**Hand-over after the visit to the rehabilitation clinic**

They want a walking rehabilitation exoskeleton: two powered legs, carried in a wheeled frame, that walk a patient across the ward floor. Their patients have little strength in the legs after a stroke or a spinal injury. Two therapists now move the limbs by hand, and they want one to be enough. We would build about 50 a year, each to order.

**Patient**
- 1.50 to 1.90 m tall, up to 100 kg, 320 to 380 mm across the hips.
- Steps in standing, from the front, with a helper.
- Changing the machine's size for the next patient: 2 minutes at most, without tools.

**Movement**
- Walking at 0.4 m/s.
- Hip from 15° back to 90° forward, knee from straight to 100°.

**Loads**
- 500 N on each raised foot while the patient steps in, with the legs nearly straight.
- 1,000 N if the patient slumps into the harness, or leans on the arms.

**Place**
- Clinic floors, wiped with disinfectant.
- The ward doors are 1,100 mm clear. Parking length is 1,250 mm at most.
- No more than 130 kg, as one person pushes it.

**Power and control**
- 48 V, one hour on a charge at an average of 350 W.
- It takes their therapist's terminal: 24 V and CAN, through a 22 mm panel socket.

**Safety**
- If power fails, the legs must hold, and staff must be able to free and lower the patient by hand.
- Patient and helper each need a stop within reach.
- Finger gaps of 25 mm at moving joints (ISO 13854). The machine goes for assessment to IEC 80601-2-78.

**Cost**
- €30,000 to build, with no tooling bill that 50 machines a year cannot carry.

The designer's answer:

## From the shortest patient to the tallest

Thigh and shank are each about a quarter of the stature: 375 to 475 mm. I give the thigh 370 to 490 and the shank 355 to 475. With 85 from ankle to foot plate and 12 for plate and sole, the hips stand 822 to 1,062 above the floor. The lift covers 795 to 1,095.

In walking, the standing foot rests on the floor and carries the patient; the drives move the limbs and stiffen a weak knee, by up to 1,000 N × 83 mm = 83 Nm at mid-stance. The hard cases are stepping in, a slump, and leaning on the armrests.

## Where the machine stands around the patient

| Choice | Taken | Rejected, and why |
|---|---|---|
| Support | Mast behind the patient, on a U-frame open at the front | Overhead gantry: above a 1.90 m patient, with 300 mm of lift, it no longer passes a 2 m door |
| Joint drive | Motor and strain-wave reducer on the joint's axis | Linear actuator: over 105° of hip travel, a 60 mm crank keeps 37 mm of lever at the ends, so 130 Nm asks 3.5 kN |
| Size setting | Motor-driven screws | Clamped tubes: cheaper, but the therapist must hold the leg while sliding them |
| Covers | Printed nylon | Moulded: 14 shapes at perhaps €8,000 a mould add €2,240 to each of the first 50 machines |

The rails are 1,000 long, with 680 clear between the front wheels. The front hoop stands 320 behind the hip axis, to leave room for the trailing leg.

## Four drives with the same insides

A relaxed leg held level, at full length, asks an estimated 130 Nm at the hip. The motor gives 2.1 Nm peak: × 100 × 0.67 efficiency = 141 Nm. The size 25 reducer allows 157 Nm; the next size down usually stops near 80. Continuous torque is 0.7 × 100 × 0.67 = 47 Nm.

At 3,000 rpm the joint turns at 180°/s. The fastest part of the stride, at the knee before toe-off, is about 8.9° in 0.05 s, or 178°/s, so there is hardly any speed in reserve.

One crossed roller bearing carries each output. A spring-applied brake on the rotor holds 2.2 × 100 = 220 Nm without power, and a red lever releases it. Two 8 mm pins in arc grooves are the hard stops. Hips and knees share motor, reducer, brake, shaft and electronics; only the bearing and gear housings and the covers differ. That serves the cost aim.

The ankle is passive. Its spring lifts the toes with 80 N × 42 mm = 3.4 Nm when the foot is level. Its bearing is rated at 170 Nm; 1,000 N on one plate, 90 mm inboard, makes 90 Nm.

## Setting the size in a minute

Six equal screw drives set thighs, shanks and hip width. At 60 rpm and 2 mm lead they move 2 mm/s, so the full 120 mm takes 60 s. The fine lead locks itself and needs no brake. With 500 N on a raised foot plus the leg below, a thigh screw carries about 600 N. Two thrust bearings (2.2 kN static each) keep that off the gearbox.

## Carrying the overhang

The design case is 1,000 N on the front ends of the arm pads, 0.48 m ahead of the lift rails, plus about 46 kg of legs and armrests at 0.30 m: roughly 620 Nm. The lift blocks stand 148 mm apart, so each of the four takes about 2.1 kN. Two ribs of 12 × 80 stiffen the carriage plate: 620,000 / (2 × 12,800) = 24 MPa in their full section.

The actuator lifts about 70 kg of machine and, at worst, the patient: 1,700 N, less 600 N from two gas springs. It is rated at 3,000 N, locks itself, and has a handwheel for lowering without power.

With a 2.5 mm wall the front hoop would see an estimated 275 MPa in a sudden slump. Hoops and seat plate are therefore S355, not S235. That would still leave only 470 / 275 = 1.7 against breaking, and a patient support needs 2.5, so the hoops are 35 × 5 tube. Its section modulus is 3,114 mm³ against 1,937: 275 × 1,937 / 3,114 = 171 MPa, and 470 / 171 = 2.7. Both hoops get this wall, as a stiffer front one alone would draw more of the load.

## Pieces and how they are made

At 50 a year, nearly everything we make comes from sheet, tube, bar or powder.

| Family | Material | Process and what it asks |
|---|---|---|
| Rails, mast, push handle | S235 | Saw or bend, weld; lift-rail pads milled after welding |
| Hoops, seat plate | S355 | Mandrel bend; laser |
| Carriage, armrest beams, links, joint housings | 6061-T6 | Laser, mill or turn; steel would weigh nearly three times as much, and the hips must lift the links |
| Housing panels, foot plates | 5052-H32 | Laser and fold |
| Ankle brackets, calf bands | Stainless 304 | Laser, then fold or roll |
| Output hubs, rotor shafts | C45 | Turn, then mill keyways or threads |
| Covers, battery box | PA12 | Powder print, 2.5 mm walls, paint |
| Liners, screw end bearings | Acetal | Saw or mill; run dry |
| Harness, pads, soles | Fabric, foam, leather, rubber | Cut, sew, glue |

Bought: hub-motor wheels with brakes, casters, actuator, gas springs, rail guides, reducers, motors, bearings, joint brakes, battery and contactors.

## Power, stops and moving cables

A 48 V, 10 Ah pack sits low behind the mast. A converter makes 24 V for control and the therapist's terminal. Each grip has a stop button, and the helper has one on the rear panel. All three lie in series and feed the coils of two contactors, the lift's relay and the width drives: any of them cuts every drive and closes the brakes.

Three cable loops behind the mast take up the lift's travel. Conduits loop behind hip and knee. The wheel cables run inside the rear hoop and rails.

## Building it, and getting back in

Weld and coat the base and mast, then fit wheels, lift and carriage. Armrests and harness follow, then the rear housing is closed. Hips, thighs, knees and shanks hang on in that order, each drive built beforehand from its output end. The battery comes last.

For service, the battery lid carries no wire and the pack lifts out on its plugs. Each joint's end lid unsnaps over the driver's plugs.

## Check against the brief

| Target | Verdict |
|---|---|
| 1.50 to 1.90 m | Met for the legs: ranges above. Harness fit to be tested |
| Hips 320 to 380 | Met: armrest covers set 308 to 418 apart |
| Size change in 2 min | Met for the drives: 60 s for the slowest. Straps and cuffs need no tools; their time is to be tested |
| 0.4 m/s | Met on speed with legs of middle length: 1,080 mm stride in 2.4 s = 0.45 m/s. Other leg lengths and motor heating to be tested |
| Hip 15° back, 90° forward; knee 100° | Met joint by joint: the hard stops stand just past 20°, 90° and 100° |
| 500 N on a raised foot | To be tested. A 475 shank at 30° would put 119 Nm on the knee with the load under the ankle, and about 150 Nm with it at the heel; the reducer allows 157 Nm, and the leg's own weight comes on top. With the legs locked nearly straight, the worst joint takes about 129 Nm |
| 1,000 N slump or lean | To be tested. The front hoop's 2.7 against breaking, where 2.5 is needed, rests on the estimated 275 MPa. The stress at the hoops' welds, and at the 18 mm cable port in each, has to be worked out before release |
| 1,100 door | Met: 926 over the hip drives at their widest, about 1,015 with casters turned outward |
| 1,250 length | Met: about 1,120 with casters trailing |
| 130 kg | Estimated at 103 to 118 kg; to be weighed |
| One hour at 350 W | Met on capacity: 480 Wh / 350 W = 1.4 h |
| Terminal | Met: 22 mm rear socket with 24 V and CAN |
| Stepping in from the front | Met by layout once the calf cuffs are off: the frame's front is open, 680 between the wheels, but the calf bands stand before the shins. Each cuff comes away on one wing screw |
| Wiping with disinfectant | To be tested: the rear panel, the battery box and the joints' lids have vents, so no spraying |
| Hold and free without power; stops | Holding is met for a relaxed leg: it asks 130 Nm, the brakes hold 220 and the reducer allows 157. Release levers, handwheel and three stop buttons are drawn; their reach and effort are to be tested |
| 25 mm finger gaps | Met at hip and knee, **missed** at ankle and lift. With the toes 30° down, the ankle's stop pin stands 34 from the front post, and their 18 mm washers leave 16: a guard on the bracket has to cover the pin and its slot. At the lift's lowest, the gas springs' tubes come within 1,110 - 343 - 195 - 567 = 5 of their feet, which need fixed guards. None of these guards is in the model yet. In front of the hip a square thigh corner would leave about 19 at 90° and 11 at 100°. So the hip stops just past 90° and the thigh's shoulder slopes, 17 over 31. At 90° the tongue's flank starts 19 behind and 27 above the slope's foot: (31 × 19 + 17 × 27) / 35.4 = 29.6, and about 29 at the stop. Behind the knee 110° would leave about 17 with the shortest thighs; the stop just past 100° leaves about 28. The drums' fins clear the links' covers by 106 - 80 = 26 |
| IEC 80601-2-78 | To be tested |
| €30,000 | Not costed; printed covers, shared drive insides and bought wheels serve it |

Weak spots that remain:
- A far-bent knee with the thigh back can strike the front hoop inside the hard stops. With legs of middle length and the thigh 12° forward, the ankle bracket still strikes it; the heel's lip, 28 mm high, passes, where one of 38 would catch it too. Only the controller prevents it, so safety against a fault in the controller is **missed**. A second, independent check of the joints' angles and speeds must cut the drives in time to stop the leg; its sensors, limits and reaction time have to be worked out. In the stride, about 26 mm remains at the longest legs, and 9 mm beside the foot sensor's cord. At 180°/s an ankle 475 mm below the knee covers 26 mm in 17 ms, so the stopping distance is to be tested.
- A raised foot loaded with 500 N more than 157 / 500 = 0.31 m fore or aft of a joint exceeds the reducer's peak, and the leg's own weight shortens that distance. So for stepping in the controller locks the hips 5° forward and the knees at 5°, which keeps the shanks upright. With all 500 N on the tip of the foot plate, the hip of the longest leg then takes 500 × (0.490 × sin 5° + 0.185) = 114 Nm, and the leg's own weight adds some 15.
- Legs this weak can give way, and without groin straps the patient would slide down through the belt. So a pair runs from the pelvic plate between the legs to quick-release buckles on the belt's flap. The flap holds on hook-and-loop; its grip and the pressure in the groin are to be tested. This is still no hoist for a wholly limp patient.
- Sensor pins, switching thresholds and idle currents must be confirmed before boards are ordered.

## Blows against the front hoop and finger traps still to design out

The model that follows doesn't have the second check of the joints' angles and speeds, nor the finger guards at ankle and lift. Both hold up its release.

design.py (build123d, millimetres) builds the pieces and their assembly, and ends with product, the parts list, where each made piece names the folder of its shop programs. Its other words: bodies: what moves as one, the first standing still; joins: how the copies of a body hold; joints: a tree, each at 0 in the pose drawn; stops: copies that meet at the end of a range; couples: gears, screws, belts and cables; rolls: how it runs on the floor; springs: their two ends; cables: drawn only; order: each copy with the way it comes from, and how far; show: about six seconds of the product at work; along: threaded on before the wire is fixed; carries: the load of its use; yearly: how many are made in a year; spec: the ratings, loads, sizes and flows of such a product; drives: what moves each axis; tools: tool points with their payload. Part 1 of 5:

FILE: design.py
"""Walking rehabilitation exoskeleton: two powered legs on a lifting carriage in a wheeled frame.

x is the wearer's left, y the rear, z up; y = 0 at the front ends of the base rails.
"""
import math

from build123d import *


SIDES = {1: "left", -1: "right"}
PITCH = {3: 0.5, 4: 0.7, 5: 0.8, 6: 1.0, 8: 1.25, 10: 1.5, 12: 1.75}
CLEAR = {3: 3.4, 4: 4.5, 5: 5.5, 6: 6.6, 8: 9, 10: 11}
WALL = 2.5  # printed covers
UP, DOWN, FRONT, REAR, LEFT, RIGHT = (0, 0, 1), (0, 0, -1), (0, -1, 0), (0, 1, 0), (1, 0, 0), (-1, 0, 0)


def circle(d, count, start=0):
    """Points on a bolt circle."""
    return [polar(d / 2, start + k * 360 / count) for k in range(count)]


def polar(r, angle):
    return r * math.cos(math.radians(angle)), r * math.sin(math.radians(angle))


def pairs(x, *ys):
    """Points at +x and -x, for each y."""
    return [(s * x, y) for y in ys for s in (1, -1)]


# Base
RAIL, RAIL_WALL, RAIL_X, RAIL_Z, BASE_LENGTH, PLUG_LIP = 50, 2.5, 375, 215, 1000, 3
RAIL_PORT_Y, RAIL_PORT = 62, 22
HOOP_D, HOOP_WALL, HOOP_R, HOOP_YS, SEAT_Z = 35, 5, 90, (600, 690), 405
HOOP_RISE = SEAT_Z - HOOP_D / 2 - RAIL_Z - RAIL / 2
CABLE_X, CABLE_PORT, SEAT_PORT = -122, 18, 16  # the wheel cables enter the rear hoop here
SEAT_T, SEAT_XS, SEAT_YS, SEAT_TAIL = 10, (-140, 104), (HOOP_YS[0] - 8, HOOP_YS[1] + 12), (24, HOOP_YS[1] + 60)  # the seat ends behind the front hoop's front, out of the calves' way
WHEEL_D, WHEEL_Y, WHEEL_PLATE_T, AXLE_D, AXLE_FLATS = 180, 52, 8, 16, 14
WHEEL_COVER_SCREWS = pairs(40, 90)
FREE_LEVER_L, FREE_LEVER_RISE, FREE_LEVER_THROW = 80, 30, 30  # pushed down, a hub motor's lever lifts its brake and stays there
CASTER_Y, CASTER_D, CASTER_TRAIL, CASTER_H, CASTER_YAW = BASE_LENGTH - 50, 125, 45, 150, -20
BOSS_H = RAIL_Z - RAIL / 2 - CASTER_H
CASTER_BOSS = [(5.1, 0), (14, 0), (15, 1), (15, BOSS_H), (9.9, BOSS_H), (9.9, BOSS_H + 1.5), (9.4, BOSS_H + 2), (5.1, BOSS_H + 2)]

# Mast, lift and battery
MAST_W, MAST_D, MAST_WALL, MAST_Y, MAST_TOP, FOOT_T = 120, 60, 3, 630, 1170, 10
MAST_PORT_X, MAST_PORT, PORT = 36, 22, 16  # a loom's plugs pass its port, and a split grommet closes it
EYE_W, EYE_BUSH_D, EYE_FLANGE_T, HANDWHEEL_Z, HAND_DRIVE_Y = 34, 16, 3, 660, 24
RAIL_PAD_T, RAIL_PAD_BAR, RAIL_PAD_XS = 6, 8, (-14, 11)
MAST_Z = SEAT_Z + SEAT_T + FOOT_T
FOOT_BOLTS = pairs(85, -10, 36)
LIFT_RANGE, LIFT_RAIL_X, LIFT_RAIL_Z, LIFT_RAIL_L, LIFT_BLOCK_ZS, ACTUATOR_Z = (-195, 105), 38, 905, 530, (877, 1025), 590
GAS_X, SHELF_Z, SHELF_T, GAS_TOP, GAS_BODY = 146, 549, 6, 1110, 343
GAS_FOOT_SCREWS = pairs(17, 0)
BOX_X, BOX_Y, BOX_W, BOX_D, BOX_H, BOX_LID_T, TRAY_T = -125, 840, 270, 170, 135, 1.5, 6
TRAY_SCREWS, BOX_SCREWS = [(x, HOOP_YS[1] + 44) for x in (-125, -50, 5)], pairs(BOX_W / 2 + 8, 0)
BOX_LEDGE, BOX_LID_SCREWS = 100, [(x, side * (BOX_D / 2 - 7)) for x in (7 - BOX_W / 2, 90) for side in SIDES]  # the trunks leave through a fixed ledge beside the lid
TRUNK_PORTS, WHEEL_PORT = {1: (116, -62), -1: (116, -36)}, (CABLE_X - BOX_X, -BOX_D / 2, 38)
BOX_UNITS = {"Main switch": (60, BOX_D / 2, 106), "Charging socket": (-25, BOX_D / 2, 106)}
TRAY_UNITS = {  # size, screws, and each copy's place and turn
    "Battery": ((150, 72, 122), pairs(81, -22, 22), [(-42, -2, 0)]),
    "Wheel driver": ((30, 50, 110), [(0, 30), (0, -30)], [(66, -1, 0)]),
    "Contactor": ((40, 44, 48), [(0, 28), (0, -28)], [(108, -1, 0), (94, 59, 90)]),
    "Fuse block": ((84, 34, 35), pairs(47, 0), [(78, -62, 0)]),
    "Brake chopper": ((94, 35, 41), pairs(52, 0), [(-72, -62, 0)]),
    "Precharge module": ((48, 32, 28), pairs(29, 0), [(10, 60, 0)]),
    "Charge fuse": ((44, 22, 24), pairs(27, 0), [(-72, 60, 0)]),
}
# Profile rails: width, rail height, height with block, block width and length, block holes, thread, the rail's counterbore
GUIDES = {15: (15, 15, 28, 34, 61, (26, 26), 4, (7.5, 5.3)), 20: (20, 17.5, 30, 44, 77, (32, 36), 5, (9.5, 8.5))}
RAIL_PITCH = 60

# Carriage and rear housing; heights on the carriage count from the side beams' axis
BEAM_Z, PLATE_T = 1180, 12
PLATE_BACK = MAST_Y - MAST_D / 2 - RAIL_PAD_T - GUIDES[20][2]
PLATE_Y, PLATE_LOW, PLATE_TOP = PLATE_BACK - PLATE_T, LIFT_BLOCK_ZS[0] - BEAM_Z - 40, 217
RIB_X, RIB_T, RIB_D, RIB_TOP, RIB_SCREW_ZS = 70, 12, 80, 100, (-325, -250, -175, -100, -25, 50, 85)
RIB_OUT = RIB_X + RIB_T / 2
PANEL_T, PANEL_X, CAP_X, HOUSING_REAR, HOUSING_LOW, HOUSING_TOP, HOUSING_R = 2, 313, 323, MAST_Y + 35, -130, 245, 60
HOUSING_FRONT = PLATE_Y - PANEL_T
SLOT_X, SLOT_H, BUTTON_D = 214, 28, 22
BUTTONS = [(294, 212), (294, 135)]
REAR_UNITS = {"Stop button": (-200, 165), "Terminal socket": (235, 85)}  # for the helper
PANEL_SCREWS = pairs(150, 206) + pairs(110, -112)
HANDLE_POSTS, TOP_POSTS = pairs(122, -20, 30), pairs(76, 195)
CAP_SCREWS = [(305, -40), (305, 185)]
HEAD_SCREWS, HEAD_Z, CELL_H = pairs(14, 158, 192), 190, 30
LUG_H, LUG_SCREWS = 34, [(0, 8), (0, 26)]
# At the narrowest, the arm shells stay clear of the belt and the thigh cuffs of each other
WIDTH_RANGE, WIDTH_RAIL_X, WIDTH_RAIL_L, WIDTH_RAIL_Z, WIDTH_DRIVE_Z = (-20, 35), 227, 180, 55, -98
WIDTH_BLOCKS, WIDTH_NUT = (33, 96), 35  # inboard of the side beam
CONTROL_AT, CONTROL_SIZE, CONTROL_HOLES = (180, 150), (140, 84), pairs(65, -37, 37)
CONVERTER_AT, CONVERTER_SIZE, CONVERTER_SCREWS = (-170, 150), (88, 58, 30), pairs(50, 0)
CONTROL_PLUGS = {  # on the control board
    "supply": (50, 32), "lift": (54, 16), "left width": (-28, -32), "right width": (-4, -32), "left arm": (-50, -32), "right arm": (20, -32),
    "buttons": (-50, 32), "stop": (-24, 32), "load cell": (0, 32), "contactor": (24, 32), "terminal": (-52, -15), "height": (38, 16),
}
# The trunks are clipped to the ribs; the cross loom lies above the highest place that the mast and its rails reach
TRUNK_Y, TRUNK_CLIP_ZS, CROSS_Z, CROSS_CLIP_X, CROSS_END_X = MAST_Y - 28, (-140, -5), 211, 48, 96
CLIP_H, CLIP_REACH = 7, 13
POST_L = HOUSING_REAR - PANEL_T - PLATE_BACK
PANEL_POST = [(0, 0), (7.5, 0), (8, 0.5), (8, POST_L - 0.5), (7.5, POST_L), (0, POST_L)]
WRAP_X = 290
HANDLE_D, HANDLE_WALL, HANDLE_R, HANDLE_X, HANDLE_LEG, HANDLE_RUN, HANDLE_Z, HANDLE_FOOT_T = 22, 1.5, 50, 205, 34, 62, 5, 6

# Harness
BACK_FOAM_T, BACK_COVER_T, BACK_T, BACK_POST_L, SPACER_L = 18, 2, 6, 90, 35
BACK_PAD_T = BACK_FOAM_T + BACK_COVER_T
BACK_Y = PLATE_Y - BACK_POST_L - BACK_T - BACK_PAD_T
PELVIS_REACH = BACK_POST_L + SPACER_L + 2 * BACK_T  # the lumbar pad lies 122 behind the hip axis; a slim wearer gets more pads
PELVIS_SCREWS, SHOULDER_SCREWS = pairs(95, -70, 20), pairs(95, 150)
BACK_SCREWS = PELVIS_SCREWS + SHOULDER_SCREWS
BACK_SPACER, BACK_POST = ([(d / 2, 0), (12, 0), (12.5, 0.5), (12.5, long - 0.5), (12, long), (d / 2, long)] for d, long in ((CLEAR[8], SPACER_L), (0, BACK_POST_L)))
BACK_POST_THREAD = 20
PAD_T, WEB_T, WEB_W, WASHER_T = 5, 2, 38, 1
BELT_W, BELT_D, BELT_H, BELT_Z, BELT_R = 290, 200, 180, 1125, 85
BELT_SCREWS, BELT_CLAMP_T = pairs(42, -55, 0, 55), 3
STRAP_X, STRAP_Z, STRAP_LEAN, SHOULDER_W, SHOULDER_R, CHEST_Z = 126, 1423, 16, 64, 92, 1413
STRAP_RISE, STRAP_BEND, SIDE_STRAP_SCREWS, TOP_STRAP_SCREWS = 7, 6, (-120, -95), (45, 70)  # both halves of a loop are screwed behind the back plate
STRAP_SCREWS = SIDE_STRAP_SCREWS + TOP_STRAP_SCREWS
# Under the arm a quick-release buckle joins the halves; the shoulder strap runs through its adjuster, which lets out 100 and takes in 180
LOOP_DROP, LOOP_R, LOOP_BUCKLE_AT, LOOP_LAYER, LOOP_TAIL = 55, 90, 72, 5, 140
FLAP_WRAP = 45  # the belt's flap reaches this far round the rear corners, and still laps by 100 at a girth of 1250
CHEST_BUCKLE_X = -78
GROIN_X, GROIN_TOP, GROIN_LOW, GROIN_R, GROIN_SCREWS = 28, -28, -220, 70, (-42, -64)  # heights count from the belt's middle

# Armrests; their pieces count from the side beam's axis, above the hip
BEAM, BEAM_X, HIP_Y, HIP_Z = 50, 284, 280, 990
BEAM_FRONT, BEAM_REAR = -132, PLATE_BACK + GUIDES[15][2] - HIP_Y
BEAM_BOLTS, HANGER_BOLTS = pairs(14, -14, 14), [(0, -38), (0, 38)]
SLIDER_T, SLIDER_BOSS = 12, 44
ARM_W, NOSE_TIP, NOSE_STEP, NOSE_REAR, NOSE_LOW, NOSE_TOP, ARM_REAR = 200, -237, -184, -142, -15, 46, 115
SHELL_IN, SHELL_OUT, SHELL_LOW = -110, 110, -103
SHELL_PORT_Y, GRIP_PORT_Y = 0, BEAM_FRONT + 56  # cable ways
BOARD_T, FOAM_T, VINYL_T = 4, 18, 1
BOARD_SCREWS, NOSE_SCREWS, SHELL_SCREWS = [(0, -62), (0, 70)], pairs(72, -160), pairs(72, -70, 90)
STEM_D, STEM_WALL, STEM_R, STEM_Y, STEM_SEAT, STEM_LEAN, GRIP_D, GRIP_L = 22, 2.5, 35, -275, 55, 14, 32, 123
STEM_SET_Y, STEM_CROSS_Y, STEM_CROSS_D = -122, -92, 6.2  # the set screw takes the play out, the cross screw the torque

# Hip and knee modules: z runs outward along the axis from the link's head, +y toward the tongue
JOINT_X, RING_D, HEAD_D, HEAD_T, LINK_W = 223, 88, 86, 16, 86
POSE = {1: (12, 42), -1: (18, 9)}  # hip and knee flexion
# Each joint's own range. A full stride clears the front hoop; a knee bent far with the thigh back would not, and the controller stops it short
HIP_RANGE, KNEE_RANGE, ANKLE_RANGE, RATIO = (-20, 90), (0, 100), (-30, 20), 100
PIN_SEATS = {4: 3.98, 5: 4.98, 6: 5.98, 8: 7.98, 12: 11.98}  # reamed so that m6 dowel pins are always tight
OUTPUT_SCREWS, OUTPUT_DOWELS = circle(35, 8, 22.5), pairs(21, 0)
# The size 25 reducer's two bolt circles; six of the circular spline's sixteen screws come right through the motor
FLEX_SCREWS, SPLINE_HOLES, SPLINE_D = circle(30, 8), circle(75, 16), 85
CASE_SCREWS = [SPLINE_HOLES[k] for k in (0, 3, 5, 8, 11, 13)]
SPLINE_SCREWS = [spot for spot in SPLINE_HOLES if spot not in CASE_SCREWS]
# Between the spline's holes; the two dowels let the ring go on one way only
RING_SCREWS, RING_DOWELS, RING_DOWEL_SEAT = [circle(78, 16, 11.25)[k] for k in (1, 3, 4, 6, 9, 11, 12, 14)], pairs(*polar(39.5, 11.25)), 6
BRAKE_SCREWS, BOARD_POSTS, RETAINER_SCREWS = circle(50, 3, 30), circle(68, 3, 30), circle(35, 3, 90)
# The ring's two pins run in two grooves of the link's head, which end just past the range of that joint on that side
STOP_R, STOP_PIN, STOP_SEAT, STOP_DEPTH = 36.5, 8, 7, 6.5
STOP_PINS = pairs(STOP_R, 0)
RANGES = {"hip": HIP_RANGE, "knee": KNEE_RANGE}
HEAD_CAP_D, HEAD_CAP_T = 52, 3
TONGUE_W, TONGUE_L, TONGUE_SCREWS, TONGUE_DOWELS = 54, 78, pairs(9, 53, 70), pairs(20, 61)
# The knee ring's neck laps the thigh bar flush, so that it runs into the sleeve's mouth with no step
LAP_YS, LAP_Z, LAP_SCREWS, LAP_DOWELS, LAP_HEAD = (86, 119), 10, pairs(9, 93, 111), pairs(20, 102), 6.5
NECK_WAIST, SHOULDER_SLOPE = (15, 76), ((12, -46), (43, -63))
SEAM, TONGUE_OUT, GEAR_OUT, DRUM_IN, MOTOR_OUT, BELL_OUT, DRUM_OUT = 27, 42, 60, 67, 112, 122, 203
RING_OUT = SEAM - 0.1  # the housing clamps the bearing before it meets the ring
BEARING_IN, BEARING_OUT, FLEX_IN, SPLINE_IN, SPLINE_OUT, STACK_IN, BOARD_Z = 10, 20, 23, 47, 57, 85, 157
ROTOR_BEARINGS, KEY_ZS, KEY_L, BRAKE_L, WIRE_PORT, DRIVER_D = (66, 111.5), (51, 131), 12, 24, (0, 28.5), 80
ROTOR_BEARING_W, WAVE_WASHER_T, RETAINER_D, RETAINER_T, CIRCLIP_GROOVE = 7, 1.5, 44, 3, (14.3, 1.1)  # the outer bearing is the fixed one
WAVE_WASHER_Z, RETAINER_Z = ROTOR_BEARINGS[0] - WAVE_WASHER_T, ROTOR_BEARINGS[1] + ROTOR_BEARING_W
BRAKE_D, RELEASE_Z, CODE_DISC_D, CODE_DISC_Z, CODE_TRACK_R = 56, 136, 30, 148, 11.2  # the code disc stands on a shoulder of the shaft, 0.6 from its sensor
DRUM_D, DRUM_SCREW_Z, DRUM_SCREW_ANGLES, FIN_W, FIN_IN, FIN_UP, FIN_DOWN = 104, 98, (30, 150, 210, 330), 44, 106, 72, 84  # the fins leave a finger's room over the links' covers
CONDUIT_D, FIN_PORT_Z, FIN_PORTS = 12, 140, (58, -68)
TIE_SPOTS = {"hip": (-FIN_W / 2, -72, 120), "knee": (0, FIN_UP, 174)}  # on a left cover
INLET, INLET_W, INLET_L = (0, 48, 146), 24, 36  # the hip's drum has no upper fin: its conduit comes down into a recess
HATCH_D, HATCH_RIM, HATCH_T, HATCH_NECK = 68, 2, 5.5, 14  # the drum's end opens over the driver's plugs
FIN_CABLES, COVER_CABLES = {"hip": (10, 12), "knee": (12, 10)}, {"thigh": (12, 12), "shank": (10, 3)}  # diameters at the upper and the lower port
DRIVER_PLUGS = {  # on the driver board
    "in": (-33, 4), "out": (33, 4), "CAN in": (-33, -8), "CAN out": (33, -8), "motor": (0, 33), "brake": (-13, -31), "length": (14, -31), "heel": (-25, -24),
}
# Turned sections, as radius and height
OUTPUT_HUB = [(0, -3), (10.48, -3), (10.98, -2.5), (10.98, 0), (24.3, 0), (25, 2), (25, BEARING_IN - 0.3), (24.7, BEARING_IN), (22.5, BEARING_IN), (22.5, 19.4), (22, 19.9), (9.98, 19.9), (9.98, 25.5), (9.48, 26), (0, 26)]
BEARING_RING = [(29.5, 1), (43.5, 1), (44, 1.5), (44, SEAM - 0.7), (43.4, RING_OUT), (35.5, RING_OUT), (35, SEAM - 0.6), (35, BEARING_IN), (31, BEARING_IN), (31, 7), (26.5, 7), (26.5, 5), (29, 5), (29, 1.5)]
GEAR_HOUSING = [(33, BEARING_OUT), (34.68, BEARING_OUT), (34.98, BEARING_OUT + 0.3), (34.98, SEAM), (44, SEAM), (44, GEAR_OUT), (42.8, GEAR_OUT), (42.5, GEAR_OUT - 0.3), (42.5, SPLINE_IN), (33, SPLINE_IN)]  # with the H7 seat of the size 25 circular spline
MOTOR_HOUSING = [(12, 62), (32.5, 62), (32.5, SPLINE_OUT), (41.98, SPLINE_OUT), (42.48, SPLINE_OUT + 0.5), (42.48, GEAR_OUT + 0.2), (43.5, GEAR_OUT + 0.2), (44, GEAR_OUT + 0.7), (44, MOTOR_OUT - 0.5), (43.5, MOTOR_OUT), (34.52, MOTOR_OUT), (34.02, MOTOR_OUT - 0.5), (34.02, STACK_IN), (33, STACK_IN), (33, 74), (14.5, 74), (14, 73.5), (14, WAVE_WASHER_Z), (12, WAVE_WASHER_Z)]
END_BELL = [(12, 109), (33.5, 109), (34, 109.5), (34, MOTOR_OUT), (43.5, MOTOR_OUT), (44, MOTOR_OUT + 0.5), (44, BELL_OUT - 0.5), (43.5, BELL_OUT), (22.2, BELL_OUT), (22.2, RETAINER_Z - 0.1), (14.3, RETAINER_Z - 0.1), (14, RETAINER_Z - 0.4), (14, ROTOR_BEARINGS[1]), (12, ROTOR_BEARINGS[1])]
ROTOR_SHAFT = [(2.5, 42), (5.5, 42), (5.98, 42.5), (5.98, 60), (7, 60), (7.505, 60.5), (7.505, ROTOR_BEARINGS[0] + ROTOR_BEARING_W), (9.3, ROTOR_BEARINGS[0] + ROTOR_BEARING_W), (9.3, 81), (12, 81), (12, STACK_IN), (9.98, STACK_IN), (9.98, 100), (9.3, 101), (9.3, ROTOR_BEARINGS[1]), (7.505, ROTOR_BEARINGS[1]), (7.505, 120.5), (7, 121), (5.98, 121), (5.98, CODE_DISC_Z - 0.2), (5.8, CODE_DISC_Z), (4.98, CODE_DISC_Z), (4.98, 152.5), (4.5, 153), (2.5, 153)]
ROD_D, ROD_IN, ROD_OUT = 3, 15, 153

# Telescopic links, in the frame of the joint at their top: they run toward -y
THIGH, SHANK, THIGH_RANGE, SHANK_RANGE, STROKE = 410, 400, (370, 490), (355, 475), 120
SLEEVE_TOP, SLEEVE_END, SLEEVE_OUT, MOUTH_T, LID_T, COVER_OUT, SLEEVE_BEVEL = 46, 288, 39, 2, 4, 80, 1
BAR_W, BAR_IN, BAR_TOP, LINER_T, LINER_LIP, LINER_FOOT, LINER_TOP, SLIDE_PLAY = 54, -8, 63, 3, 12, 18, 62, 0.2
LINER_L = SLEEVE_END - LINER_TOP - 0.2
LID_Z = SEAM + LINER_T
LID_SCREWS, COVER_SCREWS, MOUTH_SCREWS, CUFF_SCREWS = pairs(34.5, -71, -170, -276), pairs(34.5, -83, -252), pairs(36.5, 10), [(0, -223), (0, -253)]
COVER_PORTS, COVER_PORT_Z = (-100, -205), 52
THIGH_POCKET, SHANK_POCKET, POCKET_W, POCKET_LEDGE, POCKET_COVER_T = 130, 54, 29, 3, 2
POCKET_SEAT = SEAM - POCKET_COVER_T - 0.2
# Length and width drives
SCREW_Z, MOTOR_END, MOTOR_L, NUT_NEAR, TAIL_AT, BRACKET_T, TAIL_T, NUT_BLOCK_L = 48, 109, 58, 137, 279, 18, 10, 18
NUT_REACH = NUT_BLOCK_L / 2 + 0.1
BLOCK_SCREW_X, NUT_BLOCK_X, NUT_SCREW_Z, GEAR_MOTOR_X, LEAD = 14.5, 9.5, 8, 10, 2
BRACKET_SCREWS, BRACKET_DOWELS, DOWEL_SEAT = pairs(16.5, 4.5, 13.5), pairs(9, BRACKET_T / 2), 4.5  # across, and along from the motor's face
TAIL_SCREWS = pairs(BLOCK_SCREW_X, TAIL_AT - MOTOR_END)
THRUST_D, THRUST_T, THRUST_ZS, LOCK_NUT_T = 12, 4.5, (6, 13.5), 3.5  # two thrust bearings keep the screw's load off the motor
# Cuffs
THIGH_CUFF, THIGH_FLAT, THIGH_CUFF_H, THIGH_CUFF_Y = 178, 36, 105, -238
THIGH_BAND_T, THIGH_BAND_W, LAND_Z = 5, 80, BAR_IN - 0.5
STRAP_CLAMP, STRAP_CLAMP_T, BAND_SCREWS = (32, 56), 3, pairs(8, -14, 14)  # a plate squeezes the strap's whole width on the band's end
CALF_CUFF, CALF_FLAT, CALF_CUFF_H, CALF_CUFF_Y, CALF_Z, CALF_DROP = 136, 36, 130, -114, -98, 18
BAND_T, BAND_W, CUFF_PLATE_T, CUFF_POST_Z, CUFF_ROD_FLAT = 6, 45, 6, 9, 8
CUFF_REACH = CALF_CUFF / 2 + BAND_T + CUFF_PLATE_T + CUFF_ROD_FLAT
CUFF_POST_SCREWS, CUFF_POST_GRIP, CUFF_ROD_SCREWS, CUFF_PLATE_SCREWS = (-17, 17), 49, (-55, -43), [(-32, 16), (-32, -16)]
CUFF_SPIGOT, CUFF_KEY, CUFF_KEY_L, CUFF_KEY_SEAT, CUFF_KEYWAY = 20, 6, 18, 6.5, 12.8  # DIN 6885 key, 6 x 6
CUFF_ROD = [(0, -62), (10, -62), (11, -61), (11, -13), (9.97, -13), (9.97, 11.5), (9.47, 12), (0, 12)]
CUFF_WASHER_D, CUFF_WASHER_T = 28, 3  # it spans the post's bore, so that the wing screw draws the rod's shoulder tight
# Ankles and feet
ANKLE_H, ANKLE_STEP, ANKLE_IN, ANKLE_T, ANKLE_BEND, ANKLE_STOP_R, SPRING_X, BAND_POST_X, SPRING_Z = 85, 5.5, 7, 8, 12, 42, 102, -55, 28
ANKLE_OUT = ANKLE_IN + ANKLE_T
# An RB3010 crossed roller bearing takes the wearer's moment across the ankle; it stands 0.1 proud, so that its retainer clamps it
ANKLE_HEAD_D, ANKLE_BEARING, ANKLE_BEARING_IN, ANKLE_SHOULDER_D, ANKLE_RETAINER_T = 72, (30, 55, 10), BAR_IN - 0.1, 48, 4
ANKLE_BEARING_OUT = ANKLE_BEARING_IN + ANKLE_BEARING[2]
ANKLE_RETAINER_SCREWS, PIVOT_SCREWS, PIVOT_PILOT, ANKLE_CAP_D, ANKLE_CAP_T = circle(63, 6), circle(21, 4, 45), 7, 36, 3
SPRING_D, SPRING_WIRE, SPRING_COILS, SPRING_FREE = 24, 3, 20, 99  # 80 N and 3.4 Nm with the foot level, 174 N at the stop
POST_D, POST_H, ANKLE_PIN_L, POST_WASHER_T = 12, 17, 40, 1.6
SPRING_L = SPRING_X + POST_D + SPRING_WIRE
# The pivot ends 0.3 short of the bracket: its screws clamp inner ring, spacer and bracket together
ANKLE_PIVOT = [(0, ANKLE_BEARING_IN - 3.5), (18, ANKLE_BEARING_IN - 3.5), (18.5, ANKLE_BEARING_IN - 3), (18.5, ANKLE_BEARING_IN), (15, ANKLE_BEARING_IN), (15, ANKLE_IN - 0.8), (14.5, ANKLE_IN - 0.3), (3.48, ANKLE_IN - 0.3), (3.48, ANKLE_IN + 4.5), (3, ANKLE_IN + 5), (0, ANKLE_IN + 5)]
ANKLE_SPACER = [(15.05, ANKLE_BEARING_OUT), (18.5, ANKLE_BEARING_OUT), (18.5, ANKLE_BEARING_OUT + 0.6), (23, ANKLE_BEARING_OUT + 1.1), (23, ANKLE_IN), (15.05, ANKLE_IN)]
SPRING_POST = [(3.2, 0), (5.7, 0), (POST_D / 2, 0.3), (POST_D / 2, POST_H - 0.3), (5.7, POST_H), (3.2, POST_H)]
FOOT_W, FOOT_Z, TOE, HEEL, FOOT_PLATE_T, SOLE_T, INSOLE_T = 120, -93, 185, 68, 8, 4, 2
HEEL_SENSOR_AT, HEEL_SENSOR_D, HEEL_TAIL_W, HEEL_PLUG_AT, HEEL_PLUG_H = 35, 40, 8, 54, 6
# The heel sensor's lead is a coiled PUR cord behind the shank; a clip on the ankle bracket keeps its pull off the plug
HEEL_LEAD_D, HEEL_CLIP_AT, HEEL_CLIP_H, HEEL_CLIP_REACH = 2.5, (50, 22), 2.5, 8  # behind and below the pivot
COIL_D, COIL_TURNS, COIL_PITCH, COIL_START, COIL_Z = 18, 10, 10, 30, 26
FOOT_SCREWS, FOOT_SCREW_Z, FOOT_SEAT, FOOT_STRAP_AT, FOOT_STRAP_X, INSTEP_R = (-40, 5, 50, 80), -22, (-54, 94), 58, 44, 56

# Sheet and cloth that is folded one way: start, heading, then straights and (inside radius, angle)
GAP = 1
FRONT_PANEL = ((0, 0), 0, [HOUSING_TOP - HOUSING_LOW - 6, (4, 90), HOUSING_REAR - HOUSING_FRONT - 6])
REAR_PANEL = ((0, 0), 0, [HOUSING_TOP - PANEL_T - HOUSING_LOW - HOUSING_R, (HOUSING_R - PANEL_T, 90), HOUSING_REAR - HOUSING_R - PLATE_Y - 1])
ANKLE_BRACKET = ((-28, 0), 0, [28 + ANKLE_H - ANKLE_T - ANKLE_BEND, (ANKLE_BEND, 90), 29])
FOOT_PLATE = ((-TOE, 0), 0, [TOE + HEEL, (12, 65), 14])  # a longer heel lip would catch the front hoop's crown
FOOT_STRAP = ((FOOT_STRAP_X - 10, 0), 0, [FOOT_W / 2 - FOOT_STRAP_X + 4, (2, 90), 24, (INSTEP_R - 4, 90), 8, (INSTEP_R - 4, 90), 24, (2, 90), FOOT_W / 2 - FOOT_STRAP_X + 4])
INSTEP_PAD = ((FOOT_W / 2 - 2 + PAD_T, 24), 90, [4, (INSTEP_R - 2, 90), 8, (INSTEP_R - 2, 90), 4])
SHOULDER_PAD = ((-70, 0), 0, [70, (SHOULDER_R, 90), 8, (SHOULDER_R, 90), 30])
SHOULDER_DEPTH = 2 * (SHOULDER_R + PAD_T) + 8


def shoulder_loop():
    """From behind the back plate over its top edge, over the shoulder pad, under the arm, and through the adjuster to a free tail."""
    r, behind, rise = SHOULDER_R + PAD_T, BACK_PAD_T + BACK_T, math.radians(STRAP_RISE)
    slope = (SHOULDER_DEPTH - r + behind - STRAP_BEND + (r - STRAP_BEND) * math.sin(rise)) / math.cos(rise)
    crest, start = (r - STRAP_BEND) * math.cos(rise) + slope * math.sin(rise), TOP_STRAP_SCREWS[0] - 20
    under = SHOULDER_DEPTH - LOOP_R - LOOP_BUCKLE_AT + LOOP_TAIL
    return (start, -behind - WEB_T), 0, [crest - start, (STRAP_BEND, 90 + STRAP_RISE), slope, (r, 90 - STRAP_RISE), LOOP_DROP + LOOP_LAYER, (LOOP_R, 90), under]


def belt_flap():
    """Round the belt's front and sides, from one rear corner to the other."""
    (x, z), (back_x, back_z), side = polar(BELT_R + WEB_T, 180 - FLAP_WRAP), polar(2, 90 - FLAP_WRAP), BELT_D - 2 * BELT_R
    half = [2, (BELT_R, FLAP_WRAP), side, (BELT_R, 90)]
    return (BELT_R - BELT_W / 2 + x + back_x, BELT_D + WEB_T - BELT_R + z + back_z), -90 - FLAP_WRAP, [*half, BELT_W - 2 * BELT_R, *half[::-1]]


def ring(width, depth, r, inset, t):
    """A strip of thickness t round a rounded rectangle, inset from it, open in the middle of its first side."""
    across, deep, corner = width - 2 * r, depth - 2 * r, (r - inset - t, 90)
    return (GAP, inset), 0, [across / 2 - GAP, corner, deep, corner, across, corner, deep, corner, across / 2 - GAP]


THIGH_R, CALF_R = (THIGH_CUFF - THIGH_FLAT) / 2, (CALF_CUFF - CALF_FLAT) / 2
WAIST_BELT, BELT_FLAP, SHOULDER_STRAP = ring(BELT_W, BELT_D, BELT_R, 0, PAD_T), belt_flap(), shoulder_loop()
LOOP_LOW = -LOOP_DROP - LOOP_R - WEB_T
SIDE_STRAP = ((LOOP_LOW, LOOP_BUCKLE_AT - 35), -90, [LOOP_BUCKLE_AT - 35 + BACK_PAD_T + BACK_T - STRAP_BEND, (STRAP_BEND, 90), 64])
# From behind the pelvic plate, between the legs, to the lower edge of the belt's flap
GROIN_DEPTH = -GROIN_LOW - GROIN_R - WEB_T
GROIN_STRAP = ((0, GROIN_TOP), -90, [GROIN_TOP + GROIN_DEPTH, (GROIN_R, 90), BELT_D + BACK_T - 2 * GROIN_R, (GROIN_R, 90), 1 - BELT_H / 2 + GROIN_DEPTH])
THIGH_STRAP, THIGH_PAD = ring(THIGH_CUFF, THIGH_CUFF, THIGH_R, 0, WEB_T), ring(THIGH_CUFF, THIGH_CUFF, THIGH_R, WEB_T, PAD_T)
CALF_STRAP, CALF_PAD = ring(CALF_CUFF, CALF_CUFF, CALF_R, 0, WEB_T), ring(CALF_CUFF, CALF_CUFF, CALF_R, WEB_T, PAD_T)
THIGH_BAND = ((-THIGH_FLAT / 2, 0), 0, [THIGH_FLAT, (THIGH_R, 90), THIGH_FLAT])
CALF_BAND = ((-73, 0), 0, [73 + CALF_FLAT / 2, (CALF_R, 70), 4])


# ---------------------------------------------------------------- features
STAND = (Align.CENTER, Align.CENTER, Align.MIN)
CUT = Mode.SUBTRACT


def block(x0, x1, y0, y1, z0, z1, mode=Mode.ADD):
    with Locations((min(x0, x1), min(y0, y1), min(z0, z1))):
        Box(abs(x1 - x0), abs(y1 - y0), abs(z1 - z0), align=Align.MIN, mode=mode)


def level(points, z):
    return [(x, y, z) for x, y in points]


def boss(spots, way, d, length, mode=Mode.ADD):
    with Locations(*[Plane(spot, z_dir=way) for spot in spots]):
        Cylinder(d / 2, length, align=STAND, mode=mode)


def bore(spots, way, d, depth):
    boss(spots, way, d, depth, CUT)


def tapped(spots, way, m, depth):
    """Blind threads, with the core hole two pitches deeper."""
    bore(spots, way, m, depth)
    bore(spots, way, round(m - PITCH[m], 1), depth + 2 * PITCH[m])


def reamed(spots, way, d, depth):
    """Blind seats for dowel pins, with the drilled hole a little deeper."""
    bore(spots, way, PIN_SEATS[d], depth)
    bore(spots, way, d - 0.2, depth + 1)


def sink(spots, way, d, rim):
    """A 90 degree countersink or lead-in on holes of diameter d."""
    with Locations(*[Plane(spot, z_dir=way) for spot in spots]):
        Cone(rim / 2, d / 2, (rim - d) / 2, align=STAND, mode=CUT)


def countersunk(spots, way, m, depth):
    """For ISO 10642 screws."""
    bore(spots, way, CLEAR[m], depth)
    sink(spots, way, CLEAR[m], 2.24 * m + 0.1)


def outline(points, plane=Plane.XY):
    """A polygon; a point's third number rounds that corner."""
    turn = sum(a[0] * b[1] - a[1] * b[0] for a, b in zip(points, points[1:] + points[:1]))
    with BuildSketch(plane) as sketch:
        Polygon(*[p[:2] for p in points[::1 if turn > 0 else -1]], align=None)
        for x, y, r in (p for p in points if len(p) > 2 and p[2] > 0):
            fillet(sketch.vertices().sort_by_distance((x, y, 0))[0], r)
    return sketch.sketch


def rounded(x0, x1, y0, y1, r, plane=Plane.XY):
    return outline([(x0, y0, r), (x1, y0, r), (x1, y1, r), (x0, y1, r)], plane)


def both(half):
    """An outline that is symmetric about x = 0, from its right half."""
    return half + [(-p[0], *p[1:]) for p in half[::-1]]


def top(z):
    return Plane.XY.offset(z)


def slot(a, b, width, plane=Plane.XY):
    with BuildSketch(plane) as sketch:
        SlotCenterPoint(((a[0] + b[0]) / 2, (a[1] + b[1]) / 2), b, width)
    return sketch.sketch


def arc_slot(r, start, span, width, plane=Plane.XY):
    with BuildSketch(plane) as sketch:
        with BuildLine(mode=Mode.PRIVATE) as middle:
            CenterArc((0, 0), r, start, span)
        SlotArc(middle.wire(), width)
    return sketch.sketch


def hexagon(flats, plane=Plane.XY):
    with BuildSketch(plane) as sketch:
        RegularPolygon(flats / 2, 6, major_radius=False)
    return sketch.sketch


def section(profile):
    return outline(list(profile), Plane.XZ)


def stations(path, t):
    """Along a folded strip's underside: the place and heading at the start of each stretch, and at the end."""
    (x, z), heading, stretches = path
    found = [(x, z, heading)]
    for stretch in stretches:
        if isinstance(stretch, tuple):
            r, angle = stretch[0] + t, stretch[1]
            (ax, az), (bx, bz) = polar(r, heading + 90), polar(r, heading + angle - 90)
            x, z, heading = x + ax + bx, z + az + bz, heading + angle
        else:
            dx, dz = polar(stretch, heading)
            x, z = x + dx, z + dz
        found.append((x, z, heading))
    return found


def strip(path, t):
    """The section of a folded strip, in the XZ plane."""
    marks = stations(path, t)
    sides = [[Vector(x, z) + Vector(*polar(lift, heading + 90)) for x, z, heading in marks] for lift in (0, t)]
    with BuildSketch(Plane.XZ) as sketch:
        with BuildLine():
            for side in sides:
                for a, b, stretch, mark in zip(side, side[1:], path[2], marks):
                    if isinstance(stretch, tuple):
                        TangentArc(a, b, tangent=polar(1, mark[2]))
                    else:
                        Line(a, b)
            Line(sides[0][0], sides[1][0])
            Line(sides[0][-1], sides[1][-1])
        make_face()
    return sketch.sketch


def tube_path(corners, r):
    with BuildLine() as line:
        FilletPolyline(*corners, radius=r)
    return line.wire()


def tube_section(path, d, wall):
    with BuildSketch(Plane(path @ 0, z_dir=path % 0)) as sketch:
        Circle(d / 2)
        Circle(d / 2 - wall, mode=CUT)
    return sketch.sketch


def rail_holes(length):
    count = int((length - 20) // RAIL_PITCH) + 1
    return [(k - (count - 1) / 2) * RAIL_PITCH for k in range(count)]


def block_holes(size):
    across, along = GUIDES[size][5]
    return pairs(across / 2, -along / 2, along / 2)


def shifted(points, x, y):
    return [(x + a, y + b) for a, b in points]


# ---------------------------------------------------------------- base
def make_base_rail():
    with BuildPart() as p:
        half, end = RAIL / 2, Plane.XZ.offset(-PLUG_LIP)
        extrude(rounded(-half, half, -half, half, 4, end), BASE_LENGTH - 2 * PLUG_LIP, dir=REAR)
        half -= RAIL_WALL
        extrude(rounded(-half, half, -half, half, 4 - RAIL_WALL, end), BASE_LENGTH, dir=REAR, mode=CUT)
        bore([(RAIL / 2, RAIL_PORT_Y, 0)], RIGHT, RAIL_PORT, RAIL)
        bore([(0, HOOP_YS[1], RAIL / 2)], DOWN, 25, 2 * RAIL_WALL)  # cable way from the hoop
        bore([(0, HOOP_YS[0], RAIL / 2)], DOWN, 6.5, 2 * RAIL_WALL)  # vent
        bore([(0, CASTER_Y, -RAIL / 2)], UP, 20, 2 * RAIL_WALL)
    return p.part


def make_riser_hoop():
    with BuildPart() as p:
        path = tube_path([(-RAIL_X, 0, 0), (-RAIL_X, 0, HOOP_RISE), (RAIL_X, 0, HOOP_RISE), (RAIL_X, 0, 0)], HOOP_R)
        for stretch in path.edges():
            sweep(tube_section(stretch, HOOP_D, HOOP_WALL), stretch)
        bore([(CABLE_X, 0, HOOP_RISE)], UP, CABLE_PORT, HOOP_D)
    return p.part


def make_seat_plate():
    """Its tail carries the battery tray."""
    with BuildPart() as p:
        (right, left), (front, rear), tail_x, tail_y = SEAT_XS, (y - MAST_Y for y in SEAT_YS), SEAT_TAIL[0], SEAT_TAIL[1] - MAST_Y
        extrude(outline([(right, front, 10), (left, front, 10), (left, rear, 10), (tail_x, rear, 10), (tail_x, tail_y, 10), (right, tail_y, 10)]), SEAT_T)
        extrude(rounded(-68, 68, -14, 40, 10), SEAT_T, mode=CUT)
        bore(level(FOOT_BOLTS, 0), UP, 10, SEAT_T)
        bore(level(shifted(TRAY_SCREWS, 0, -MAST_Y), 0), UP, 6, SEAT_T)
        bore([(CABLE_X, HOOP_YS[1] - MAST_Y, 0)], UP, SEAT_PORT, SEAT_T)
    return p.part


def make_wheel_plate():
    with BuildPart() as p:
        extrude(outline(both([(22, -30, 8), (48, 10, 8), (48, 138, 4), (25, 138, 2), (25, 106, 8)])), WHEEL_PLATE_T)
        with BuildSketch():
            Circle(AXLE_D / 2 + 0.15)
            Rectangle(AXLE_FLATS + 0.3, 20, mode=Mode.INTERSECT)
        extrude(amount=WHEEL_PLATE_T, mode=CUT)
        bore(level(WHEEL_COVER_SCREWS, 0), UP, CLEAR[4], WHEEL_PLATE_T)
    return p.part


def make_caster_boss():
    with BuildPart() as p:
        revolve(section(CASTER_BOSS), Axis.Z)
        bore([(0, 0, 0)], UP, 12, BOSS_H + 2)  # M12 caster stem
    return p.part


def wheel_cover_body(w):
    """The faceted cover, less a wall w."""
    foot = both([(27 - w / 2, -56 + w), (55 - w, -3), (55 - w, 143 - w)])
    crown = both([(22 - w / 2, -49 + w), (46 - w, 1), (46 - w, 88 - w / 2)])
    with BuildPart() as p:
        extrude(outline(foot), 10 - w / 2)
        loft([outline(foot, top(10 - w / 2)), outline(crown, top(30 - w))], ruled=True)
    return p.part


def make_wheel_cover():
    with BuildPart() as p:
        add(wheel_cover_body(0))
        add(wheel_cover_body(WALL), mode=CUT)
        boss(level(WHEEL_COVER_SCREWS, WHEEL_PLATE_T), UP, 10, 27 - WHEEL_PLATE_T)
        bore(level(WHEEL_COVER_SCREWS, WHEEL_PLATE_T), UP, 5, 10)
        for x in (38, -38):
            extrude(slot((x, 10), (x, 68), 2.5, top(29)), 1, mode=CUT)
    return p.part


# ---------------------------------------------------------------- mast and lift
def make_mast():
    with BuildPart() as p:
        x, y = MAST_W / 2, MAST_D / 2
        extrude(rounded(-x, x, -y, y, 2 * MAST_WALL), MAST_TOP - MAST_Z)
        extrude(rounded(MAST_WALL - x, x - MAST_WALL, MAST_WALL - y, y - MAST_WALL, MAST_WALL), MAST_TOP - MAST_Z, mode=CUT)
        bore([(s * LIFT_RAIL_X, -y, LIFT_RAIL_Z - MAST_Z + at) for s in SIDES for at in rail_holes(LIFT_RAIL_L)], REAR, 8, MAST_WALL + 1)
        bore([(0, -y, ACTUATOR_Z - MAST_Z)], REAR, EYE_BUSH_D + 0.1, MAST_D)
        bore([(MAST_PORT_X, y, ACTUATOR_Z - MAST_Z)], FRONT, MAST_PORT, MAST_WALL + 1)
        bore([(0, y, HANDWHEEL_Z - MAST_Z)], FRONT, 16, MAST_WALL + 1)
    return p.part


def make_rail_pad():
    """A lift rail's seat and shoulder; both pads are milled in one clamping after welding."""
    with BuildPart() as p:
        block(*RAIL_PAD_XS, -LIFT_RAIL_L / 2, LIFT_RAIL_L / 2, 0, RAIL_PAD_BAR)
        block(-GUIDES[20][0] / 2, RAIL_PAD_XS[1], -LIFT_RAIL_L / 2, LIFT_RAIL_L / 2, RAIL_PAD_T, RAIL_PAD_BAR, CUT)
        bore([(0, at, 0) for at in rail_holes(LIFT_RAIL_L)], UP, 5, RAIL_PAD_T)
    return p.part


def make_mast_foot():
    with BuildPart() as p:
        extrude(rounded(-102, 102, -38, 52, 10), FOOT_T)
        bore(level(FOOT_BOLTS, 0), UP, CLEAR[10], FOOT_T)
        extrude(rounded(-50, 50, -20, 20, 10), FOOT_T, mode=CUT)
    return p.part


def make_spring_shelf():
    with BuildPart() as p:
        root = MAST_W / 2 - GAS_X
        extrude(outline([(root, 0), (-46, 0, 10), (-26, -18, 10), (26, -18, 10), (26, 18, 10), (root, 18)]), SHELF_T)  # cut back over the mast's front bolts
        bore(level(GAS_FOOT_SCREWS, 0), UP, 5, SHELF_T)
    return p.part


def make_shelf_gusset():
    with BuildPart() as p:
        extrude(outline([(0, -10), (10, 0), (98, 0), (98, -6), (6, -82), (0, -82)]), SHELF_T)
    return p.part


def tray_place(x, y, turn):
    return Pos(x, y) * Rot(0, 0, turn)


def tray_holes(piece):
    """Where the screws of a unit's copies stand on the battery tray."""
    _, screws, places = TRAY_UNITS[piece]
    return [tuple((tray_place(*place) * Pos(*screw)).position)[:2] for place in places for screw in screws]


def make_battery_tray():
    """Its tongue is screwed under the seat plate, behind the rear hoop."""
    with BuildPart() as p:
        x, y, tongue, root = BOX_W / 2 + 17, BOX_D / 2 + 2, SEAT_XS[0] - BOX_X, HOOP_YS[1] + 22 - BOX_Y
        extrude(outline([(x, root, 8), (x, y, 8), (-x, y, 8), (-x, -y, 8), (tongue, -y, 10), (tongue, root, 8)]), TRAY_T)
        extrude(rounded(-106, 22, -28, 24, 10), TRAY_T, mode=CUT)  # the pack covers this window
        bore(level(shifted(TRAY_SCREWS, -BOX_X, -BOX_Y), 0), UP, CLEAR[6], TRAY_T)
        bore(level(BOX_SCREWS + [spot for piece in TRAY_UNITS for spot in tray_holes(piece)], 0), UP, 4, TRAY_T)
    return p.part


def make_battery_box():
    """Four walls that stay on the tray with all their wiring."""
    with BuildPart() as p:
        x, y = BOX_W / 2, BOX_D / 2
        extrude(rounded(-x, x, -y, y, 6), BOX_H)
        extrude(rounded(-x - 16, x + 16, -10, 10, 6), 4)
        extrude(rounded(WALL - x, x - WALL, WALL - y, y - WALL, 6 - WALL), BOX_H - WALL, mode=CUT)
        extrude(rounded(WALL - x, BOX_LEDGE, WALL - y, y - WALL, 6 - WALL), BOX_H, mode=CUT)
        boss(level(BOX_LID_SCREWS, BOX_H), DOWN, 11, 12)
        bore(level(BOX_LID_SCREWS, BOX_H), DOWN, 5, 9)
        bore(level(BOX_SCREWS, 0), UP, CLEAR[4], 4)
        bore(level(TRUNK_PORTS.values(), BOX_H), DOWN, PORT, 2 * WALL)
        bore([WHEEL_PORT], REAR, PORT, 2 * WALL)
        bore(BOX_UNITS.values(), FRONT, BUTTON_D, 2 * WALL)
        for z in (20, 28, 36, 100, 108, 116):  # vents in both ends
            extrude(slot((-44, z), (44, z), 3, Plane.YZ), x, both=True, mode=CUT)
    return p.part


def make_battery_lid():
    """No lead is fixed to it: with it off, the pack lifts out and fuses and terminals lie open."""
    with BuildPart() as p:
        extrude(rounded(-BOX_W / 2, BOX_LEDGE + 3, -BOX_D / 2, BOX_D / 2, 6), BOX_LID_T)
        bore(level(BOX_LID_SCREWS, 0), UP, CLEAR[4], BOX_LID_T)
    return p.part


def width_drive_at(s, along):
    """Where a place along a width drive lies on the carriage plate."""
    return s * (BEAM_X - WIDTH_NUT + WIDTH_RANGE[1] - NUT_NEAR - STROKE + along)

def make_carriage_plate():
    """Seen from the rear, so its x is the wearer's right."""
    with BuildPart() as p:
        neck, high, edge, far = RIB_OUT + 4, PLATE_TOP, PANEL_X - 1, NUT_NEAR + STROKE
        extrude(outline(both([(neck, PLATE_LOW, 4), (neck, -122, 20), (edge, -122, 3), (edge, -SLOT_H, 3), (SLOT_X, -SLOT_H, 8), (SLOT_X, SLOT_H, 8), (edge, SLOT_H, 3), (edge, 100, 3), (276, 100, 8), (276, high, 6)])), PLATE_T)
        extrude(rounded(-50, 50, -90, 125, 20), PLATE_T, mode=CUT)
        extrude(rounded(-CONTROL_AT[0] - 50, 50 - CONTROL_AT[0], CONTROL_AT[1] - 30, CONTROL_AT[1] + 36, 12), PLATE_T, mode=CUT)
        for s in SIDES:
            a, b = sorted(width_drive_at(s, along) for along in (far + WIDTH_RANGE[0] - WIDTH_RANGE[1] - NUT_REACH, far + NUT_REACH))
            extrude(rounded(a, b, WIDTH_DRIVE_Z - 17, WIDTH_DRIVE_Z + 17, 2.5), PLATE_T, mode=CUT)  # its ends stop the nut block
            for points, d in ((BRACKET_SCREWS, 4), (BRACKET_DOWELS, 4.1), (TAIL_SCREWS, 3)):
                bore([(width_drive_at(s, MOTOR_END + along), WIDTH_DRIVE_Z + across, 0) for across, along in points], UP, d, PLATE_T)
            bore([(s * WIDTH_RAIL_X + at, side * WIDTH_RAIL_Z, 0) for at in rail_holes(WIDTH_RAIL_L) for side in SIDES], UP, 4, PLATE_T)
            for z in LIFT_BLOCK_ZS:
                bore(level(shifted(block_holes(20), s * LIFT_RAIL_X, z - BEAM_Z), 0), UP, CLEAR[5], PLATE_T)
        countersunk(level(HEAD_SCREWS, 0), UP, 8, PLATE_T)
        countersunk(level(HANDLE_POSTS + TOP_POSTS + pairs(RIB_X, *RIB_SCREW_ZS), 0), UP, 6, PLATE_T)
        bore(level(BACK_SCREWS, 0), UP, CLEAR[8], PLATE_T)
        bore([(-x, z, 0) for x, z in PANEL_SCREWS + shifted(CONVERTER_SCREWS, *CONVERTER_AT) + pairs(CROSS_CLIP_X, CROSS_Z - CLIP_REACH)], UP, 4, PLATE_T)
        bore([(-x, z, 0) for x, z in shifted(CONTROL_HOLES, *CONTROL_AT)], UP, 3, PLATE_T)
    return p.part


def make_carriage_rib():
    """Beside the mast, it carries the arms' moment down to the lift blocks; x runs to the rear from the plate, y up."""
    with BuildPart() as p:
        extrude(outline([(0, PLATE_LOW), (28, PLATE_LOW, 8), (RIB_D, -150, 40), (RIB_D, 0, 40), (28, RIB_TOP, 8), (0, RIB_TOP)]), RIB_T)
        tapped([(0, z, RIB_T / 2) for z in RIB_SCREW_ZS], LEFT, 6, 20)
        for z, way in ((0, UP), (RIB_T, DOWN)):  # sunk on both faces, so that one rib serves both sides
            countersunk(level(shifted(LUG_SCREWS, MAST_Y - PLATE_BACK, GAS_TOP - BEAM_Z), z), way, 6, RIB_T)
        bore([(TRUNK_Y - CLIP_REACH - PLATE_BACK, z, 0) for z in TRUNK_CLIP_ZS], UP, 4, RIB_T)
    return p.part


def make_lift_head():
    with BuildPart() as p:
        reach, high, notch = MAST_Y - PLATE_BACK, PLATE_TOP - HEAD_Z, CROSS_Z - 6 - HEAD_Z
        extrude(outline([(0, -42), (25, -42, 3), (25, 0, 6.5), (reach + 22, 0, 3), (reach + 22, high, 3), (14, high, 2), (14, notch, 6.5), (0, notch)], top(-24)), 48)
        tapped([(0, y - HEAD_Z, x) for x, y in HEAD_SCREWS], LEFT, 8, 20)
        bore([(reach, 0, 0)], REAR, CLEAR[10], high)
        bore([(reach, high, 0)], FRONT, 18, 11)
    return p.part


def make_spring_lug():
    with BuildPart() as p:
        reach = GAS_X - RIB_OUT
        extrude(outline([(0, -14), (reach + 14, -14, 10), (reach + 14, 14, 10), (0, 14)]), LUG_H)
        bore([(reach, 0, 0)], UP, CLEAR[8], LUG_H)
        tapped([(0, x, z) for x, z in LUG_SCREWS], LEFT, 6, 15)
    return p.part


# ---------------------------------------------------------------- rear housing
def make_front_panel():
    """x runs up the panel, y toward the wearer's left."""
    with BuildPart() as p:
        extrude(strip(FRONT_PANEL, PANEL_T), PANEL_X, both=True)
        for s in SIDES:
            extrude(rounded(-SLOT_H - HOUSING_LOW, SLOT_H - HOUSING_LOW, *sorted((s * SLOT_X, s * 2 * PANEL_X)), 8), PANEL_T, mode=CUT)
        for points, d in ((BUTTONS, BUTTON_D + 0.3), (PANEL_SCREWS, CLEAR[4]), (BACK_SCREWS, 26)):
            bore([(z - HOUSING_LOW, x, 0) for x, z in points], UP, d, PANEL_T)
    return p.part


def make_rear_panel():
    """x runs down the panel, y toward the wearer's left."""
    with BuildPart() as p:
        edge = HOUSING_TOP - PANEL_T
        extrude(strip(REAR_PANEL, PANEL_T), PANEL_X, both=True)
        extrude(rounded(REAR_PANEL[2][0] - 14, 500, -GAS_X - 20, GAS_X + 20, 8), 150, mode=CUT)
        caps = [(s * x, z) for x, z in CAP_SCREWS for s in SIDES]
        for points, d in ((REAR_UNITS.values(), BUTTON_D + 0.3), (HANDLE_POSTS + TOP_POSTS, CLEAR[6]), (caps, CLEAR[4])):
            bore([(edge - z, x, 0) for x, z in points], UP, d, PANEL_T)
        for k in range(6):
            extrude(slot((60 + 10 * k, 130), (60 + 10 * k, 230), 4), PANEL_T, mode=CUT)
    return p.part


def cap_outline(inset, z, front=None):
    rear, low, high = HOUSING_REAR - PLATE_Y - inset, HOUSING_LOW + inset, HOUSING_TOP - inset
    front = inset - PANEL_T if front is None else front
    return outline([(front, low, 6.5 - inset), (rear, low, HOUSING_R - inset), (rear, high, 6.5 - inset), (front, high, 6.5 - inset)], top(z))


def make_end_cap_left():
    with BuildPart() as p:
        depth, rear = CAP_X - PANEL_X, HOUSING_REAR - PLATE_Y - PANEL_T
        extrude(cap_outline(0, 0), depth)
        fillet(p.faces().sort_by(Axis.Z)[-1].edges(), 5)
        extrude(cap_outline(PANEL_T + 0.3, -8, PLATE_T + 3), 8)
        extrude(cap_outline(PANEL_T + 0.3 + WALL, -8), 8 + depth - WALL, mode=CUT)
        for x, z in CAP_SCREWS:
            block(rear - 12, rear, z - 6, z + 6, x - PANEL_X - 6, depth - WALL)
        bore([(rear, z, x - PANEL_X) for x, z in CAP_SCREWS], RIGHT, 5, 9)
        block(-PANEL_T, BEAM_REAR + HIP_Y + SLIDER_BOSS + 2 - PLATE_Y, -SLOT_H, SLOT_H, -8, depth, CUT)
    return p.part


def make_end_cap_right():
    with BuildPart() as p:
        add(make_end_cap_left().mirror(Plane.XY))
    return p.part


def make_panel_post():
    with BuildPart() as p:
        revolve(section(PANEL_POST), Axis.Z)
        tapped([(0, 0, 0)], UP, 6, 16)
        tapped([(0, 0, POST_L)], DOWN, 6, 16)
    return p.part


def make_push_handle():
    with BuildPart() as p:
        near, r = HANDLE_LEG + HANDLE_R, HANDLE_R
        turn = HANDLE_X + r + HANDLE_RUN
        with BuildLine() as line:
            for s in SIDES:
                Line((s * HANDLE_X, 0), (s * HANDLE_X, HANDLE_LEG))
                TangentArc((s * HANDLE_X, HANDLE_LEG), (s * (HANDLE_X + r), near), tangent=(0, 1))
                Line((s * (HANDLE_X + r), near), (s * turn, near))
                TangentArc((s * turn, near), (s * turn, near + 2 * r), tangent=(s, 0))
            Line((turn, near + 2 * r), (-turn, near + 2 * r))
        sweep(tube_section(line.wire(), HANDLE_D, HANDLE_WALL), line.wire())
    return p.part


def make_handle_foot():
    with BuildPart() as p:
        holes = [(x - HANDLE_X, z - HANDLE_Z) for x, z in HANDLE_POSTS if x > 0]
        extrude(outline([(-96, -38, 10), (-66, -38, 10), (22, -18, 10), (22, 18, 10), (-66, 38, 10), (-96, 38, 10)]), HANDLE_FOOT_T)
        bore(level(holes, 0), UP, CLEAR[6], HANDLE_FOOT_T)
        bore([(0, 0, 0)], UP, 7, HANDLE_FOOT_T)  # vent
    return p.part


# ---------------------------------------------------------------- harness
def make_back_spacer():
    with BuildPart() as p:
        revolve(section(BACK_SPACER), Axis.Z)
    return p.part


def make_back_post():
    with BuildPart() as p:
        revolve(section(BACK_POST), Axis.Z)
        tapped([(0, 0, 0)], UP, 8, BACK_POST_THREAD)
        tapped([(0, 0, BACK_POST_L)], DOWN, 8, BACK_POST_THREAD)
    return p.part


def on_strap(along, across=0):
    """Where a place on the left shoulder strap's line lies on the back plate."""
    (ax, az), (bx, bz) = polar(along, 90 + STRAP_LEAN), polar(across, STRAP_LEAN)
    return STRAP_X + ax + bx, STRAP_Z - BEAM_Z + az + bz


def make_back_plate():
    with BuildPart() as p:
        extrude(outline(both([(115, -90, 20), (115, 88, 20), (*on_strap(-139, 24), 4), (187, 336, 50)])), BACK_T)
        extrude(rounded(-70, 70, -55, 115, 30), BACK_T, mode=CUT)
        extrude(rounded(-80, 80, 185, 290, 30), BACK_T, mode=CUT)
        bore(level(PELVIS_SCREWS, 0), UP, CLEAR[8], BACK_T)
        countersunk(level(SHOULDER_SCREWS, BACK_T), DOWN, 8, BACK_T)
        bore(level([spot for along in STRAP_SCREWS for spot in pairs(*on_strap(along))], 0), UP, 5, BACK_T)
    return p.part


def make_pelvic_plate():
    with BuildPart() as p:
        extrude(outline(both([(60, -130, 20), (115, -85, 20), (115, 35, 15)])), BACK_T)
        countersunk(level(PELVIS_SCREWS, BACK_T), DOWN, 8, BACK_T)
        bore(level(shifted(BELT_SCREWS, 0, BELT_Z - BEAM_Z), 0), UP, 4, BACK_T)
        bore(level(shifted(pairs(GROIN_X, *GROIN_SCREWS), 0, BELT_Z - BEAM_Z), 0), UP, 5, BACK_T)
    return p.part


def back_outline(inset):
    # Waisted where the shoulder straps pass under it
    return outline(both([(135 - inset, 38 + inset, 20 - inset), (135 - inset, 100 + 0.75 * inset, 12 + inset), (205 - inset, 120 + 0.75 * inset, 30 - inset), (205 - inset, 342 - inset, 60 - inset)]))
